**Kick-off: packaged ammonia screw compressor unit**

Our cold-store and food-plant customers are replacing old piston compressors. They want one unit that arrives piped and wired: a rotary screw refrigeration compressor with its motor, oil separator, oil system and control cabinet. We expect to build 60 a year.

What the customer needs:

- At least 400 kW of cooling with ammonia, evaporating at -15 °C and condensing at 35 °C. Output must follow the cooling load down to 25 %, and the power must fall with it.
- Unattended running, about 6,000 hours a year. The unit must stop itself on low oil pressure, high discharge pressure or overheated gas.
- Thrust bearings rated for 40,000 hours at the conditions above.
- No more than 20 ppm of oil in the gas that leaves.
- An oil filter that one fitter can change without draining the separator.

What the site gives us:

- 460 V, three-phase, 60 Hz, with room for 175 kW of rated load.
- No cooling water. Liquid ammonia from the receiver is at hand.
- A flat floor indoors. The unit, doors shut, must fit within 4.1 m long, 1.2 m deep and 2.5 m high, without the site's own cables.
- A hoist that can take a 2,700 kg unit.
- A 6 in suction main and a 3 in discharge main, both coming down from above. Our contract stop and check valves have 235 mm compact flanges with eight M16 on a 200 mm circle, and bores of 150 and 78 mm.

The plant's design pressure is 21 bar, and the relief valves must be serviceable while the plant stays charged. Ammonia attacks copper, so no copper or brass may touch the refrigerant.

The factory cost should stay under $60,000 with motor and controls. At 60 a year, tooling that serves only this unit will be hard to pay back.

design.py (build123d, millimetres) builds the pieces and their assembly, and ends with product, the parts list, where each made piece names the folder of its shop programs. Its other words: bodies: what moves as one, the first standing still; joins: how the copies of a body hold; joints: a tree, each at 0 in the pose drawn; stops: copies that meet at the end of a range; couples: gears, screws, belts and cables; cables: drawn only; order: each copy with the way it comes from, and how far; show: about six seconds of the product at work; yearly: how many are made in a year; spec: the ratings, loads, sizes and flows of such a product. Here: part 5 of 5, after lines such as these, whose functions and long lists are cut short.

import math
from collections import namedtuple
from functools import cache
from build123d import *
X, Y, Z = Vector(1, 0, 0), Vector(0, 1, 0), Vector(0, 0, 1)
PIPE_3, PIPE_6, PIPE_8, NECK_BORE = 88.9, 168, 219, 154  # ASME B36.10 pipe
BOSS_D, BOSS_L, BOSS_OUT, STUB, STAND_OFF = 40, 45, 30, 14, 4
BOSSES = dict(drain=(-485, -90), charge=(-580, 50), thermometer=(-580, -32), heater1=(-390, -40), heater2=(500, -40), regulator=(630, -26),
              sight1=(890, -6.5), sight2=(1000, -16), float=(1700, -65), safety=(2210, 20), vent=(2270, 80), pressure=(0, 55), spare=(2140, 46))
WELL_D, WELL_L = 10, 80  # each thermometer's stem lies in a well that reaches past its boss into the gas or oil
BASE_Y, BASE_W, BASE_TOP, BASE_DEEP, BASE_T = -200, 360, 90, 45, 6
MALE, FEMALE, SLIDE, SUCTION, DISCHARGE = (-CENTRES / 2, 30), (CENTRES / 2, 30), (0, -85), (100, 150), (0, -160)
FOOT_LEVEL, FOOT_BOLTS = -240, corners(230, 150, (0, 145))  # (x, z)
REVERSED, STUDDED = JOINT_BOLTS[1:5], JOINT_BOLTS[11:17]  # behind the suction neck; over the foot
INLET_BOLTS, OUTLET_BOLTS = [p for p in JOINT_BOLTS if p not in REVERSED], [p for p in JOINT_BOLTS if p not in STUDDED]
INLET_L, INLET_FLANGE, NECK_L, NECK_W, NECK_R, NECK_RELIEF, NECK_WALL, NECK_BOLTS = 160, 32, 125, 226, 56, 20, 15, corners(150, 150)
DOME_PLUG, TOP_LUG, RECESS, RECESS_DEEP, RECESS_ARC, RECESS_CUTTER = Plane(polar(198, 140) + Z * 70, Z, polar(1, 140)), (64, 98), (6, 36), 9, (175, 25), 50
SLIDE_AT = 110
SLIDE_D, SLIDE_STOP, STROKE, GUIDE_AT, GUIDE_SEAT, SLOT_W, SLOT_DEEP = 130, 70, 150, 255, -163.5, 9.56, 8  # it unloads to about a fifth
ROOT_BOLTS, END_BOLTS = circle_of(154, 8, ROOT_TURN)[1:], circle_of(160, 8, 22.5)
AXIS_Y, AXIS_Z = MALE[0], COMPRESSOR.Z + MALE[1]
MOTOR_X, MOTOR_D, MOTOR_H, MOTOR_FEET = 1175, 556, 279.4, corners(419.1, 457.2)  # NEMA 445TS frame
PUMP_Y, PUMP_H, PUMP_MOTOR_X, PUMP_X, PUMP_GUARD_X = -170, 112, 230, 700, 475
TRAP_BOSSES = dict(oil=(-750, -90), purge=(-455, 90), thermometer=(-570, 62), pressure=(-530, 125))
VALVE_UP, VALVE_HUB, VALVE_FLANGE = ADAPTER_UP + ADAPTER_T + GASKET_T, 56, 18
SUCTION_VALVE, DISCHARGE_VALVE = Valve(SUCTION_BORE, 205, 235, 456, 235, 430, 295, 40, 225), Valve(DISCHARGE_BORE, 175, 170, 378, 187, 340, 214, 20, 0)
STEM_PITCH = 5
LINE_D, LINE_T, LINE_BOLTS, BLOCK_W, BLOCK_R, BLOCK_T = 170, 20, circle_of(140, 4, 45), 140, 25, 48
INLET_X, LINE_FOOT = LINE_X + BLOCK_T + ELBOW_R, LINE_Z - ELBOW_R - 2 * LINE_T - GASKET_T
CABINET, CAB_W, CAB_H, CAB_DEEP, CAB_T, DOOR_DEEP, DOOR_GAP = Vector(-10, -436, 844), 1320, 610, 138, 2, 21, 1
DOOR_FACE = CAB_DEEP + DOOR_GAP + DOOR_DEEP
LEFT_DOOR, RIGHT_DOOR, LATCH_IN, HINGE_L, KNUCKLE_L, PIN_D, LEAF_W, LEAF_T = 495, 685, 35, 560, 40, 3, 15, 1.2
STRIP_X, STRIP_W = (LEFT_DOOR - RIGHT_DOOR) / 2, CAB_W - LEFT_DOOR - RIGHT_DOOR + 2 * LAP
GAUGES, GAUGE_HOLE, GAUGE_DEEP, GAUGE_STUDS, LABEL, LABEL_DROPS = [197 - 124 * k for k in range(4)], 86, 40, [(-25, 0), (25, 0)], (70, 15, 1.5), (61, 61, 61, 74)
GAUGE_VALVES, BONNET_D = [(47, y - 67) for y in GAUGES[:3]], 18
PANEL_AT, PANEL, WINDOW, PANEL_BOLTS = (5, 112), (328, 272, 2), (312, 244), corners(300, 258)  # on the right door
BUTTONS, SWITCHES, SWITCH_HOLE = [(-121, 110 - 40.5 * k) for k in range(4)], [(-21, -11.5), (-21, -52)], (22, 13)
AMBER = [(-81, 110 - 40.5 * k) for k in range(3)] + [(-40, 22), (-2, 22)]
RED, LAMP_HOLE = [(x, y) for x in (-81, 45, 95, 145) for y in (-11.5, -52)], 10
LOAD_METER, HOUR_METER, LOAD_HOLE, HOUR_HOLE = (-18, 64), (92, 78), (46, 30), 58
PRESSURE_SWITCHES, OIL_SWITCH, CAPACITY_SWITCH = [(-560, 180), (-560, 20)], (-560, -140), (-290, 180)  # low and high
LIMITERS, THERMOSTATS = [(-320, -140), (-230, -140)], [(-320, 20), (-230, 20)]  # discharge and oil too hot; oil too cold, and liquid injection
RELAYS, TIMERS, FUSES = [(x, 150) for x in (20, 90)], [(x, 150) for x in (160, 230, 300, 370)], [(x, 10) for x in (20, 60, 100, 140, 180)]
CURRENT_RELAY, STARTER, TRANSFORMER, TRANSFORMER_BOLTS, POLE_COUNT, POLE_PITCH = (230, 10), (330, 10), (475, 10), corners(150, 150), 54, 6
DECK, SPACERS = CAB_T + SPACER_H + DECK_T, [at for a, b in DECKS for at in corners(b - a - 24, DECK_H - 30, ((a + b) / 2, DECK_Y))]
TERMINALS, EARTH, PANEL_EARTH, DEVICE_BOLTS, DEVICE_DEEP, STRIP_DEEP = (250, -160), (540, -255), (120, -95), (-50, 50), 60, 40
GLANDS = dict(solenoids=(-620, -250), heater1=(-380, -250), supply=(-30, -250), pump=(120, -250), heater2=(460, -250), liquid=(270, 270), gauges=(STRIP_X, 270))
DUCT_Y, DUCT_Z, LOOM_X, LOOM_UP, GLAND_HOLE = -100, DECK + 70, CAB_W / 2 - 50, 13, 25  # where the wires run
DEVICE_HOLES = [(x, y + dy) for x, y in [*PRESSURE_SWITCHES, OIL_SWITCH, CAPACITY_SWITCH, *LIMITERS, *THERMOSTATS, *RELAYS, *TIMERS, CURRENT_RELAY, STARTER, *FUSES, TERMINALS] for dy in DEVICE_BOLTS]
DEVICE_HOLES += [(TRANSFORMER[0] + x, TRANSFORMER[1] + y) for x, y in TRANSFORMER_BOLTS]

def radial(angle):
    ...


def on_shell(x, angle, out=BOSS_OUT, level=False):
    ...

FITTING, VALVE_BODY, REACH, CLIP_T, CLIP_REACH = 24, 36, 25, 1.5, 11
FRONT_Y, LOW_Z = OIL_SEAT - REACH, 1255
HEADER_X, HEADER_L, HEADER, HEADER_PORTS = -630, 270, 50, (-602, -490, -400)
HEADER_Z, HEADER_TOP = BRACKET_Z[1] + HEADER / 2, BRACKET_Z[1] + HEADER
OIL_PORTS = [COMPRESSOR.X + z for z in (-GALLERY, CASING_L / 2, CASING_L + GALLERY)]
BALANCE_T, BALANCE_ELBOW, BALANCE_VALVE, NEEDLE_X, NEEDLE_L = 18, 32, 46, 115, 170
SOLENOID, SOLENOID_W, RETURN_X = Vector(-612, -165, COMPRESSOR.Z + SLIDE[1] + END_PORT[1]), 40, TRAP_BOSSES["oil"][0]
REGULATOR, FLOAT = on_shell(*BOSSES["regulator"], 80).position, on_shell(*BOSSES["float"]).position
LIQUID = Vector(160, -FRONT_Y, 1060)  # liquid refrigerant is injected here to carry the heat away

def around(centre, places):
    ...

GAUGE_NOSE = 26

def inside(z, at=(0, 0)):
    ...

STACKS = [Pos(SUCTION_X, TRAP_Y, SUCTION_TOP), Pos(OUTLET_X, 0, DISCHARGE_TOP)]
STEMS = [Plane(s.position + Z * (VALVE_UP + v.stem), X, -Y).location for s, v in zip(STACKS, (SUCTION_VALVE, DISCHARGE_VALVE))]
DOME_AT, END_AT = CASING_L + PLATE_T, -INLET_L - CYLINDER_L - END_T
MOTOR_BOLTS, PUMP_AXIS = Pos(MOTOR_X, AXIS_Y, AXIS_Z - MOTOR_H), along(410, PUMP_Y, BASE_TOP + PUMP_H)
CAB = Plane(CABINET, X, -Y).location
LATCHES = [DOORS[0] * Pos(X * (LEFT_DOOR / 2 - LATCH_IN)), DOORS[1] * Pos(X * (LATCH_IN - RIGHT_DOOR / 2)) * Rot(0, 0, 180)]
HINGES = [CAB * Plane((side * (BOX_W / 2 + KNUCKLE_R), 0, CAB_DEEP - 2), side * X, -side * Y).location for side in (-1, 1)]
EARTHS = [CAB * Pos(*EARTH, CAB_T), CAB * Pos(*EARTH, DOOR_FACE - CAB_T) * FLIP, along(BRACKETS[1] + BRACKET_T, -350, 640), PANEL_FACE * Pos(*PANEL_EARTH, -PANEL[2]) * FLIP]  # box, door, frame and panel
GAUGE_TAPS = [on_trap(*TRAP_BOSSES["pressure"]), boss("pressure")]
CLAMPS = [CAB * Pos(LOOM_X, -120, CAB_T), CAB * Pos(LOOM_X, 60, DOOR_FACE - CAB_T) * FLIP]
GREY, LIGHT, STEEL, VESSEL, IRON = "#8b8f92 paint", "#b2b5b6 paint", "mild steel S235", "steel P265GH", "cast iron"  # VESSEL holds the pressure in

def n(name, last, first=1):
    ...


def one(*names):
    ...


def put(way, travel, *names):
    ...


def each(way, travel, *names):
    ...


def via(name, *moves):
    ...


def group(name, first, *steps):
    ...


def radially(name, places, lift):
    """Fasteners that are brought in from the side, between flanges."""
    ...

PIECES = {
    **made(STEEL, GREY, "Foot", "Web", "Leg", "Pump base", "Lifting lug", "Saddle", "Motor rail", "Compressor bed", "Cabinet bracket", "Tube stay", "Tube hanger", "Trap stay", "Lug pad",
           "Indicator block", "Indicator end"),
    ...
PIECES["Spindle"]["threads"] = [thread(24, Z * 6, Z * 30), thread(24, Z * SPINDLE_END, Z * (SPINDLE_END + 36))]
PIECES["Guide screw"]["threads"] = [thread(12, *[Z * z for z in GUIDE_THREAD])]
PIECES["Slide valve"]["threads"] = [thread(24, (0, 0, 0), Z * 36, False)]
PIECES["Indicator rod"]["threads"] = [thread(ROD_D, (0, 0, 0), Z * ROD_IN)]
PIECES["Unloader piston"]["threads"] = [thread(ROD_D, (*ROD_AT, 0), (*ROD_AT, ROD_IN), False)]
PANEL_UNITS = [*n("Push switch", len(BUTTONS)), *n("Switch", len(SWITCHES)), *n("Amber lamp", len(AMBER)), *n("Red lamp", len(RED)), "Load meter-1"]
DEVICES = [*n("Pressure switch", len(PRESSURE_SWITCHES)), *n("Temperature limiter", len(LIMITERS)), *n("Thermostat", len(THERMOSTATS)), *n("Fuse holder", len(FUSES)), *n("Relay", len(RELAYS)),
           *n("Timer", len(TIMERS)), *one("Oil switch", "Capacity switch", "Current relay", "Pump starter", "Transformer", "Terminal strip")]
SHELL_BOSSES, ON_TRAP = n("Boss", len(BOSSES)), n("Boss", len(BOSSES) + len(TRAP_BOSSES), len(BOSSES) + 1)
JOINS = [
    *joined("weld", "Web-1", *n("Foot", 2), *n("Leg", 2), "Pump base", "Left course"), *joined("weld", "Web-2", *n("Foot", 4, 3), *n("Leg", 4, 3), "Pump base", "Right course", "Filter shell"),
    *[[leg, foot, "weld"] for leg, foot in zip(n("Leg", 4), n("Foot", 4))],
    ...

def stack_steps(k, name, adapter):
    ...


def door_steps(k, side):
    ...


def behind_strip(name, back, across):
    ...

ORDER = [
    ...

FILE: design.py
    *each(X, 1200, *[f"{name}-{k}" for k in range(1, 5) for name in ("Element seal", "Filter element")], "Element seal-5", "Filter gasket", "Filter cover"), put(X, 60, *n("Filter bolt", 8)), put(X, 30, *n("Filter cock", 2)),
    group("slide", "Slide valve", put(-X, 40, "Spindle"), put(-X, 70, "Spindle seal")),
    group("rotors", "Male rotor", put(X, 120, "Drive shaft"), put(Y, 100, "Female rotor")),
    group("inlet", "Inlet housing", put(X, 70, *n("Journal bush", 2))), group("outlet", "Outlet housing", put(-X, 70, *n("Journal bush", 4, 3))),

    group("dome", "Discharge housing", put(-X, 200, "Seal ring"), put(Plane(inside(0) * DOME_PLUG.location).z_dir, 20, "Dome plug"), put(-X, 30, "Joint seal-3", *n("Outlet stud", len(STUDDED)))),
    group("nose", "Seal housing", put(-X, 30, "Spigot seal")), group("cap", "Balance cover", put(X, 30, "Balance seal")),
    group("piston", "Unloader piston", put(-X, 50, "Piston seal", "Indicator rod")),
    group("cylinder", "Unloader cylinder", put(X, 20, "Root seal"), put(-X, 20, "End seal")),
    group("end", "End plate", *each(-X, 30, "Indicator block", "Indicator hood"), *each(-Z, 60, "Indicator end", "Indicator scale"), put(X, 30, "Rod gland")),
    group("compressor", "Rotor casing", put(-X, 30, *n("Inlet dowel", 2)), put(X, 30, *n("Outlet dowel", 2)), put(X, 780, "@slide"), *each(-Z, 100, "Bonded seal-4", "Guide screw"),
          put(X, 450, "@rotors"), put(-X, 450, "Joint seal-1"), put(X, 380, "Joint seal-2"),
          put(-X, 450, "@inlet"), *radially("Inlet nut", INLET_BOLTS, X), put(-X, 200, *n("Inlet screw", len(INLET_BOLTS))), *radially("Neck screw", REVERSED, X * 45.5), put(X, 380, "@outlet"),
          put(X, 320, *n("Thrust shim", 2)), *[put(X, 320, f"Bearing inner ring-{k}", f"Bearing outer ring-{k}") for k in (1, 2)], put(X, 280, *n("Locknut", 2), *n("Nip shim", 2)), put(X, 280, "Bearing retainer"),
          put(X, 40, *n("Retainer screw", 8)), put(X, 420, "@dome"), *radially("Outlet screw", OUTLET_BOLTS, X * -80.5), *radially("Outlet nut", STUDDED, X * -16),
          put(X, 170, "Seal head", "Seal seat"), *each(X, 170, "@nose", "Guard bracket"), put(X, 120, *n("Seal screw", 6)), put(Z, 30, "Key"), put(X, 100, "Coupling"),
          *each(-X, 100, "Balance piston", "Lock washer", "Piston screw", "@cap"), put(-X, 50, *n("Balance screw", 6)), put(-X, 300, "@cylinder"), *radially("Cylinder screw", ROOT_BOLTS, X * -40),
          *each(-X, 400, "@piston", "Spindle nut", "@end", "Oil elbow-2"), put(-X, 60, *n("End screw", 8)), via("Indicator pointer", X * -30, Z * -100), put(-Z, 50, "Pointer screw"),
          put(-X, 30, "Balance valve"), put(Y, 30, "Liquid elbow"), put(-Y, 30, *n("Oil tee", 2), "Bearing elbow", "Oil elbow-1")),
    put(Z, 300, "@compressor"), *[via(name, Z * -51, Y * math.copysign(300, x)) for k, (x, _) in enumerate(FOOT_BOLTS, 1) for name in (f"Lock washer-{k + 1}", f"Foot bolt-{k}")],
    put(Z, 50, *n("Motor shim", 4)), {"put": ["Motor-1", "Motor shaft-1"], "path": [[130, 0, 0], [0, 0, 400]]},
    *[via(f"Motor bolt-{k}", Z * 65.5, Y * math.copysign(200, y)) for k, (_, y) in enumerate(MOTOR_FEET, 1)],
    *[via(f"Motor nut-{k}", Z * -105, Y * math.copysign(300, y)) for k, (_, y) in enumerate(MOTOR_FEET, 1)],
    via("Lower guard", Z * -140, Y * 400), put(Z, 250, "Upper guard"), put(-Y, 30, *n("Guard bolt", 2)), put(Y, 30, *n("Guard bolt", 4, 3)),
    put(X, 30, *n("Block stud", 4)), via("Block gasket", X * 70, Y * 400), put(Z, 20, "Line gasket"),
    group("line", "Discharge elbow", put(-X, 30, "Block flange"), put(-Z, 30, "Elbow flange")), via("@line", X * 70, Y * 400),
    *[via(f"Block nut-{k}", X * 16, Y * math.copysign(200, x)) for k, (x, _) in enumerate(LINE_BOLTS, 1)],
    *[via(f"Line bolt-{k}", Z * -40.5, Y * math.copysign(200, y)) for k, (_, y) in enumerate(LINE_BOLTS, 1)],
    put(X, WELL_L + 2, "Discharge thermometer", "Thermometer dial-2", "Thermometer pointer-2"),
    group("trap", "Trap shell", put(-X, 40, "Cover ring-2"), *each(X, 60, "Trap head", "Trap neck", "Trap flange"), put(Z, 60, "Suction nozzle"),
          *[put(radial(angle), 60, name) for name, (_, angle) in zip(ON_TRAP, TRAP_BOSSES.values())], put(Z, 60, "Suction flange"),
          put(-Z, 30, "Return valve"), put(Z, 30, "Purge valve"), put(radial(TRAP_BOSSES["pressure"][1]), 30, "Gauge fitting-1"),
          put(-X, 520, "Trap screen"), *each(-X, 50, "Cover gasket-2", "Cover-2"), put(-X, 60, *n("Cover bolt", 24, 13))),
    put(-X, 30, "Neck gasket"), put(Y, 400, "@trap"),
    *[via(f"Trap bolt-{k}", X * -45.5, Vector(0, math.copysign(150, x), 150)) for k, (x, _) in enumerate(NECK_BOLTS, 1)],
    group("bypass", "Suction adapter", put(X, 30, "Bypass tube")), *stack_steps(0, "Suction", "@bypass"), *stack_steps(1, "Discharge", "Discharge adapter"),
    put(radial(TRAP_BOSSES["thermometer"][1]), WELL_L + 2, "Suction thermometer", "Thermometer dial-1", "Thermometer pointer-1"),
    group("manifold", "Oil manifold", put(Z, 30, "Balance elbow"), put(-Y, 30, "Manifold cock")),
    *each(-Y, 300, "Manifold riser", "@manifold", "Balance tube", "Load pilot tube", "Unload pilot tube", "Lower line", "Needle valve", "Seal tube", "Solenoid valves", "Solenoid riser"),
    *each(-X, 400, "Cylinder tube", "Drain tube"), put(-Y, 200, "Bearing riser", *n("Bearing tube", 2)), *each(Y, 200, "Injection tube", "Liquid valves", "Large clip-1", "Clip bolt-5"),
    *each(X, 30, "Earth washer-3", "Earth nut-3"), put(-Y, 40, *n("Isolator", 4)), put(Y, 20, *n("Isolator nut", 4)),
    group("box", "Cabinet box", put(-Y, 200, *n("Spacer", len(SPACERS))), put(-Y, 40, "Gauge strip"), put(-X, 20, "Hinge butt-1"), put(X, 20, "Hinge butt-2"), put(Y, 30, *n("Cable gland", len(GLANDS))),
          put(Y, 30, "Earth bolt"), *each(-Y, 30, "Earth washer-1", "Earth nut-1", "Loom clamp-1")),
    put(-Y, 100, "@box"), put(-Y, 200, *n("Isolator nut", 8, 5)),
    *[behind_strip(name, 42, 80) for name in n("Gauge valve", 3)], put(-Y, 50, *n("Valve nut", 3)),
    *[put(-Y, 80, f"Gauge-{k}", f"Gauge dial-{k}", f"Gauge pointer-{k}") for k in range(1, 4)], put(-Y, 80, "Oil gauge", "Oil gauge dial", "Oil gauge pointer"), put(-Y, 30, *n("Gauge label", 4)),
    *[behind_strip(name, 60, 130) for name in n("Gauge clamp", 4)], *[behind_strip(name, 20, 180) for name in n("Gauge nut", 8)],
    put(-Y, 200, "Left mounting plate", "Right mounting plate"), put(-Y, 200, *n("Plate bolt", len(SPACERS)), *DEVICES), put(-Y, 200, *n("Device screw", len(DEVICE_HOLES))),
    group("left", "Left door", *door_steps(1, "Left")),
    group("right", "Right door", put(Y, 30, *n("Panel nut", 4), "Earth stud"), *door_steps(2, "Right"), *each(Y, 30, "Earth washer-2", "Earth nut-2", "Loom clamp-2")),
    *each(-Y, 100, "@left", "@right"), put(Z, 600, *n("Hinge pin", 2)),
    via("Latch cam-1", Y * 10, Z * 265, X * 500, Z * -150, Y * -200), via("Latch cam-2", Y * 10, X * 300, Z * 100, Y * -200),  # within reach through the panel's window
    group("panel", "Instrument panel", *each(Y, 30, "Earth stud-3", "Earth washer-4", "Earth nut-4"), put(-Y, 50, *PANEL_UNITS), put(-Y, 60, "Hour meter", "Hour dial")),
    put(-Y, 80, "@panel"), put(-Y, 50, *n("Panel screw", 4)),
]


# Wires, conduits and gauge lines

LIVE, NEUTRAL, GREEN, CONDUIT = "black plastic", "white plastic", "green plastic", "grey plastic"


def cable(d, finish, *points, on_door=0):
    """So many of its first points lie on the right door."""
    p = [Vector(q) for q in points]
    return {"d": d, "finish": finish, "through": [["right door" if k < on_door else "frame", list(q), list((p[min(k + 1, len(p) - 1)] - p[max(k - 1, 0)]).normalized())] for k, q in enumerate(p)]}


def cab(*points):
    return [(CAB * Pos(q)).position for q in points]


def wire(finish, a, b):
    return cable(2.5, finish, *cab(a, (*a[:2], DUCT_Z), (a[0], DUCT_Y, DUCT_Z), (b[0], DUCT_Y, DUCT_Z), (*b[:2], DUCT_Z), b))


def door_wire(finish, a, b):
    """It hangs in a loop between the clamps on each side of the hinge."""
    box, door = ([(at * Pos(0, y, LOOM_UP)).position for y in ys] for at, ys in zip(CLAMPS, ((25, 0, -25), (-25, 0, 25))))
    return cable(2, finish, *cab(a, (*a[:2], DUCT_Z + 12)), *door, *cab((LOOM_X - 110, DUCT_Y, 120)), *box, *cab((LOOM_X, -190, DUCT_Z), (b[0], b[1] - 35, DUCT_Z), (*b[:2], DUCT_Z), b), on_door=5)


def terminals(at, count=2, z=DECK + DEVICE_DEEP):
    return [(at[0] + 6 * k - 3 * (count - 1), at[1], z) for k in range(count)]


def on_panel(places, deep, count=2):
    return [terminals(at, count, DOOR_FACE + PANEL[2] - deep) for at in around(((CAB_W - RIGHT_DOOR) / 2 + PANEL_AT[0], PANEL_AT[1]), places)]


def through_gland(name):
    return cab((*GLANDS[name], -45), (*GLANDS[name], -18), (*GLANDS[name], 12))


def gauge_line(end, over, *tapping):
    """It runs along the top of the box and down to its unit, at the level over."""
    (x, y), down = GLANDS["gauges"], end[0] + 10
    route = [(x, y), (0.1 * x + 0.9 * down, y), (down, y - 20), (down, end[1] + 25)]
    return cable(4, "bare steel", *tapping, *through_gland("gauges"), *cab(*[(*at, over) for at in route], end))

def circuit():
    (start, stop, load, unload), (power, auto) = on_panel(BUTTONS, 22, 3), on_panel(SWITCHES, 22, 3)  # every contact: common, make, break
    amber, red, (meter,), (hours,), fuses = on_panel(AMBER, 30), on_panel(RED, 30), on_panel([LOAD_METER], 35), on_panel([HOUR_METER], 40), [terminals(at) for at in FUSES]
    hot_gas, hot_oil, cold_oil, cooling, low, high, capacity = [terminals(at, 3) for at in [*LIMITERS, *THERMOSTATS, *PRESSURE_SWITCHES, CAPACITY_SWITCH]]
    oil = terminals(OIL_SWITCH, 7)  # its tripping contact; the delay's feed; the contact that proves pressure; neutral
    latch, running = [terminals(at, 8) for at in RELAYS]  # two contacts, coil, neutral
    restart, prelube, limit, pulse = [terminals(at, 6) for at in TIMERS]  # contact, trigger, supply, neutral
    windings = terminals((TRANSFORMER[0], TRANSFORMER[1] - 86), 4)  # 460 V in, 115 V out
    overload, remote = terminals(CURRENT_RELAY, 7), CORES["supply"]  # contact, transformer, supply, neutral
    cut_outs = [hot_gas, hot_oil, cold_oil, low, high, oil, STARTER_PINS[:3]]
    chain_ends = zip([c[1] for c in cut_outs], [c[0] for c in cut_outs[1:]] + [remote])
    return [
        *[(LIVE, net) for fuse, end in zip(fuses[3:], windings) for net in ([remote, fuse[0]], [fuse[1], end])],
        (LIVE, [windings[2], *[f[0] for f in fuses[:3]]]), (LIVE, [fuses[1][1], CORES["heater1"]]), (LIVE, [fuses[2][1], CORES["heater2"]]), (LIVE, [fuses[0][1], power[0]]),
        (LIVE, [power[1], amber[0][0], hot_gas[0], *[t[-2] for t in (restart, prelube, limit, pulse, overload)]]),
        *[(LIVE, ends) for ends in chain_ends], (LIVE, [remote, stop[0]]),  # the chain ends in the remote starter's overload and the stop button
        *[(LIVE, [trip, lamp[0]]) for trip, lamp in zip([c[2] for c in cut_outs] + [remote], red)],  # a trip's lamp stays lit until it is reset
        (LIVE, [stop[2], restart[0], latch[0]]), (LIVE, [restart[2], start[0]]),  # one start in 20 minutes
        (LIVE, [latch[1], limit[0], running[0]]),  # the latch holds for 12 s, and then only while the motor runs
        (LIVE, [start[1], limit[2], running[1], latch[6], STARTER_PINS[3], amber[1][0], limit[3], prelube[3], prelube[0], oil[3], running[3], remote]),  # any trip, stop or power cut drops it, and the pump
        (LIVE, [prelube[1], oil[4]]), (LIVE, [oil[5], remote]),  # after 8 s of unloading, proved oil pressure calls the remote starter
        (LIVE, [remote, running[6], hours[0], amber[2][0], restart[3], pulse[3], cooling[0]]),  # its auxiliary contact says that the motor runs
        (LIVE, [cooling[1], CORES["liquid"]]),  # liquid comes only to a running compressor with hot discharge gas
        (LIVE, [running[4], overload[0]]), (LIVE, [overload[2], auto[0]]),  # full motor current overrides both modes
        (LIVE, [auto[1], pulse[0]]), (LIVE, [pulse[1], capacity[0]]),  # 1 s in 10; in the neutral zone both valves stay shut
        (LIVE, [auto[2], unload[0]]), (LIVE, [unload[2], load[0]]),  # by hand, unload overrides load
        (LIVE, [load[1], capacity[1], amber[3][0], CORES["solenoids"]]),
        (LIVE, [unload[1], capacity[2], overload[1], running[5], amber[4][0], CORES["solenoids"]]),
        (LIVE, [remote, meter[0]]), (LIVE, [meter[1], overload[3]]), (LIVE, [overload[4], remote]),  # the loop of the starter's current transformer
        (NEUTRAL, [windings[3], *[CORES[name] for name in ("supply", "solenoids", "liquid", "heater1", "heater2")], STARTER_PINS[4],
                   *[t[-1] for t in (*amber, *red, hours, oil, latch, running, restart, prelube, limit, pulse, overload)]]),
        (GREEN, [BOX_EARTH, windings[3], *[CORES[name] for name in ("solenoids", "liquid", "heater1", "heater2", "pump")]]),  # the neutral is earthed at the transformer, so that an earth fault blows a fuse
    ]


POLES = [(TERMINALS[0] + POLE_PITCH * (k - (POLE_COUNT - 1) / 2), TERMINALS[1], DECK + STRIP_DEEP) for k in range(POLE_COUNT)]
CORES, BOX_EARTH, GAUGE_BACK = {name: (*at, 12) for name, at in GLANDS.items()}, (*EARTH, CAB_T + 6), CAB_DEEP - GAUGE_DEEP - 18
STARTER_PINS = terminals(STARTER, 11)  # overload contact, coil, three phases in and three out
HOT_GAS = (INLET_X, -PIPE_3 / 2, LINE_FOOT + 2 * LINE_T + 6)
HOT_LINE = [HOT_GAS, Vector(HOT_GAS) + (-15, -60, 4), (INLET_X - 100, -250, 1090), (150, -355, 1110)]
BULBS = [HOT_LINE, *[[(x, FRONT_Y - HEADER / 2, HEADER_Z), (x, -330, 1080)] for x in (-430, -380)], HOT_LINE]  # discharge, oil hot, oil cold, liquid injection
TAPPINGS = [[(GAUGE_TAPS[0] * Pos(Z * GAUGE_NOSE)).position, (-500, 225, 1678), (-340, 225, 1672), (-320, 260, 1600), (-305, 260, 1200), (-300, 200, 1095), (-300, 0, 1090), (-300, -300, 1090)],  # suction
            [(GAUGE_TAPS[1] * Pos(Z * GAUGE_NOSE)).position, (-20, -300, 1060)],  # discharge
            [(OIL_PORTS[2], FRONT_Y + 8, AXIS_Z - FITTING / 2), (OIL_PORTS[2], FRONT_Y + 28, LOW_Z), (OIL_PORTS[2], FRONT_Y + 28, 1140), (100, -345, 1115)],  # oil at the outlet bearings
            [(NEEDLE_X + 8, FRONT_Y, LOW_Z - 16), (NEEDLE_X + 8, FRONT_Y, 1130), (NEEDLE_X - 40, -320, 1100)]]  # oil supply
CABLES = [
    cable(16, CONDUIT, SOLENOID + Vector(-128, -55, 16), (-750, -230, 1040), (-783, -320, 870), (-742, -360, 705), *through_gland("solenoids")),
    cable(14, LIVE, (-40, 420, 230), (-40, 210, 170), (-40, 50, 170), (-40, -140, 240), (-40, -330, 420), *through_gland("supply")),
    cable(10, CONDUIT, (PUMP_MOTOR_X, PUMP_Y - 150, BASE_TOP + 50), (PUMP_MOTOR_X - 30, -330, 128), (135, -325, 315), (80, -330, 440), (100, -360, 560), *through_gland("pump")),
    *[cable(10, CONDUIT, *[on_shell(*BOSSES[name], BOSS_OUT + out).position for out in (70, 100)], *through_gland(name)) for name in ("heater1", "heater2")],
    *[cable(18, finish, *[(MOTOR_X + dx, AXIS_Y + MOTOR_D / 2 + y, AXIS_Z - z) for y, z in ((120, 0), (200, 20), (260, 150))])  # from the remote starter
      for dx, finish in zip((-60, -20, 20, 60), (LIVE, LIVE, LIVE, GREEN))],
    cable(10, CONDUIT, LIQUID + Vector(70, -21, 90), (250, 120, 1060), (260, -250, 1050), *through_gland("liquid")),
    cable(4, GREEN, *cab((*EARTH, -4), (*EARTH, -40)), *[(EARTHS[2] * Pos(Z * z)).position for z in (40, 6)]),  # earths the frame across the rubber mounts
    cable(2.5, GREEN, *[(at * Pos(Z * z)).position for at, z in ((EARTHS[3], 6), (EARTHS[3], 30), (EARTHS[1], 30), (EARTHS[1], 6))], on_door=4),
    cable(4, "bare steel", (-405, FRONT_Y - HEADER / 2, HEADER_Z), (-405, -360, 1000), (-380, -370, 620), (-300, -370, 590), (420, -370, 590), REGULATOR - X * 170, REGULATOR - X * 130),  # the regulator senses the header, past the filter
    cable(8, GREY, *[Vector(PUMP_X + x, PUMP_Y, BASE_TOP + z) for x, z in ((-70, PUMP_H + 58), (-65, 255), (-20, 290), (55, 285), (70, 238))]),  # flushes the pump's seal
    cable(3, "bare steel", LIQUID + Vector(25, 0, 70), LIQUID + Vector(45, -20, 100), (400, 150, 1125), Vector(HOT_GAS) + (-15, PIPE_3 + 60, 4), Vector(HOT_GAS) + Y * PIPE_3),  # the expansion valve's bulb
    wire(GREEN, CORES["supply"], BOX_EARTH), door_wire(GREEN, (*EARTH, DOOR_FACE - CAB_T - 6), BOX_EARTH),
    *[wire(LIVE, CORES[name], t) for name, phases in (("supply", STARTER_PINS[5:8]), ("pump", STARTER_PINS[8:])) for t in phases],
    *[(door_wire if t[2] > DUCT_Z else wire)(finish, t, pole) for (finish, net), pole in zip(circuit(), POLES) for t in net],
    *[gauge_line((STRIP_X + x, y, CAB_DEEP - 44), 60, *tapping) for (x, y), tapping in zip(GAUGE_VALVES, TAPPINGS)], gauge_line((STRIP_X, GAUGES[3], GAUGE_BACK), 60, *TAPPINGS[3]),
    *[cable(4, "bare steel", *cab((STRIP_X + x, y + 24, CAB_DEEP - 20), (STRIP_X + x + 8, y + 40, CAB_DEEP - 30), (STRIP_X + x, gauge - 15, 70), (STRIP_X + 12, gauge, 66), (STRIP_X, gauge, GAUGE_BACK)))
      for (x, y), gauge in zip(GAUGE_VALVES, GAUGES)],
    *[gauge_line((x + 50, y + 20 * k, DECK + 40), DUCT_Z, *TAPPINGS[tapping]) for (x, y), tappings in zip([*PRESSURE_SWITCHES, OIL_SWITCH, CAPACITY_SWITCH], ([0], [1], [2, 1], [0])) for k, tapping in enumerate(tappings)],
    *[gauge_line((x + 30, y, DECK + 40), DUCT_Z, *bulb) for (x, y), bulb in zip(LIMITERS + THERMOSTATS, BULBS)],
]


def joint(name, kind, place, axis, on="frame", **more):
    return {"name": name, "type": kind, "on": on, "moves": name, "at": list(place.position), "axis": list(axis), **more}


FULL_LOAD, LEAST_LOAD = -SLIDE_AT, STROKE - SLIDE_AT
TURNS = [360 * v.lift / STEM_PITCH for v in (SUCTION_VALVE, DISCHARGE_VALVE)]
product = {
    "name": "Rotary screw refrigeration compressor unit",
    "yearly": 60,
    "pieces": PIECES,
    "bodies": {
        "frame": [],
        "male": one("Male rotor", "Drive shaft", "Thrust shim", "Bearing inner ring", "Locknut", "Balance piston", "Lock washer", "Piston screw", "Seal head", "Key", "Coupling", "Motor shaft"),
        "female": one("Female rotor", "Thrust shim-2", "Bearing inner ring-2", "Locknut-2"),
        "slide": one("Slide valve", "Spindle", "Unloader piston", "Piston seal", "Spindle seal", "Spindle nut", "Indicator rod", "Indicator pointer", "Pointer screw"),
        "pump": one("Pump motor shaft", "Pump coupling", "Pump shaft"), "suction": one("Suction wheel"), "discharge": one("Discharge wheel"),
        "left door": one("Left door", "Latch body", "Latch nut", "Hinge leaf-1", "Left door gasket"),
        "right door": one("Right door", "Latch body-2", "Latch nut-2", "Hinge leaf-2", "Right door gasket", "Instrument panel", *n("Panel screw", 4), *n("Panel nut", 4), *PANEL_UNITS, "Hour meter", "Hour dial",
                          "Earth stud", "Earth washer-2", "Earth nut-2", "Loom clamp-2", "Earth stud-3", "Earth washer-4", "Earth nut-4"),
        "left latch": ["Latch handle-1", "Latch cam-1"], "right latch": ["Latch handle-2", "Latch cam-2"],
    },
    "joins": JOINS,
    "joints": [
        joint("male", "hinge", inside(0, MALE), X), joint("female", "hinge", inside(0, FEMALE), X), joint("pump", "hinge", PUMP_AXIS, X),
        joint("slide", "slide", inside(0, SLIDE), X, range=[FULL_LOAD, LEAST_LOAD], holds_by="load"),  # oil behind the piston holds it against the gas
        joint("suction", "screw", STEMS[0], Y, pitch=STEM_PITCH, range=[0, TURNS[0]]), joint("discharge", "screw", STEMS[1], Y, pitch=STEM_PITCH, range=[0, TURNS[1]]),
        joint("left door", "hinge", HINGES[0], -Z, range=[0, 183], after={"left latch": 90}), joint("right door", "hinge", HINGES[1], Z, range=[0, 183], after={"right latch": 90}),
        *[joint(f"{side} latch", "hinge", LATCHES[k - 1], Y, f"{side} door", range=[0, 90], holds_by=[f"Latch handle-{k}", f"Latch body-{k}"]) for k, side in ((1, "left"), (2, "right"))],
    ],
    "couples": [{"follows": "female", "drive": "male", "ratio": -4 / 6, "between": ["Female rotor-1", "Male rotor-1"]}],
    "stops": [{"joint": "slide", "at": FULL_LOAD, "between": ["Slide valve-1", "Rotor casing-1"]}, {"joint": "slide", "at": LEAST_LOAD, "between": ["Unloader piston-1", "Unloader cylinder-1"]}],
    "cables": CABLES,
    "order": ORDER,
    "spec": {  # ammonia from -15 to 35 C: 905 m3/h swept, about 147 kW at the shaft
        "volts": 460, "watts": 155000,  # the main motor takes its 150 kW from a remote starter; a transformer gives the controls and oil heaters 115 V
        "hot": {"Oil heater-1": 90, "Oil heater-2": 90},
        "loads": [*[{"in": name, "bar": 21} for name in one("Left course", "Middle course", "Right course", "Trap shell", "Rotor casing", "Discharge housing")],
                  {"in": "Filter shell-1", "bar": 25}, {"joint": "male", "newton_metres": 400}],
        "flows": [{"of": "ammonia", "bar": 21, "in": list(STACKS[0].position + Z * (VALVE_UP + SUCTION_VALVE.height - 10)), "out": list(inside(-70, SUCTION).position),
                   "open": {"suction": 0}, "shut": {"suction": TURNS[0]}, "bore": 105},
                  {"of": "ammonia", "bar": 21, "in": list(inside(DOME_AT + 100, SLIDE).position), "out": list(STACKS[1].position + Z * (VALVE_UP + DISCHARGE_VALVE.height - 10)),
                   "open": {"discharge": 0}, "shut": {"discharge": TURNS[1]}, "bore": 55}],
    },
    "show": [{"move": {"suction": 720, "discharge": 720, "slide": LEAST_LOAD}, "seconds": 1.5}, {"light": True, "seconds": 0.5},
             {"move": {"male": 1440, "pump": 720, "slide": FULL_LOAD, "suction": 0, "discharge": 0}, "seconds": 3, "steady": True},
             {"move": {"left latch": 90, "right latch": 90}, "seconds": 0.5}, {"move": {"left door": 100, "right door": 100}, "seconds": 1.5}],
}
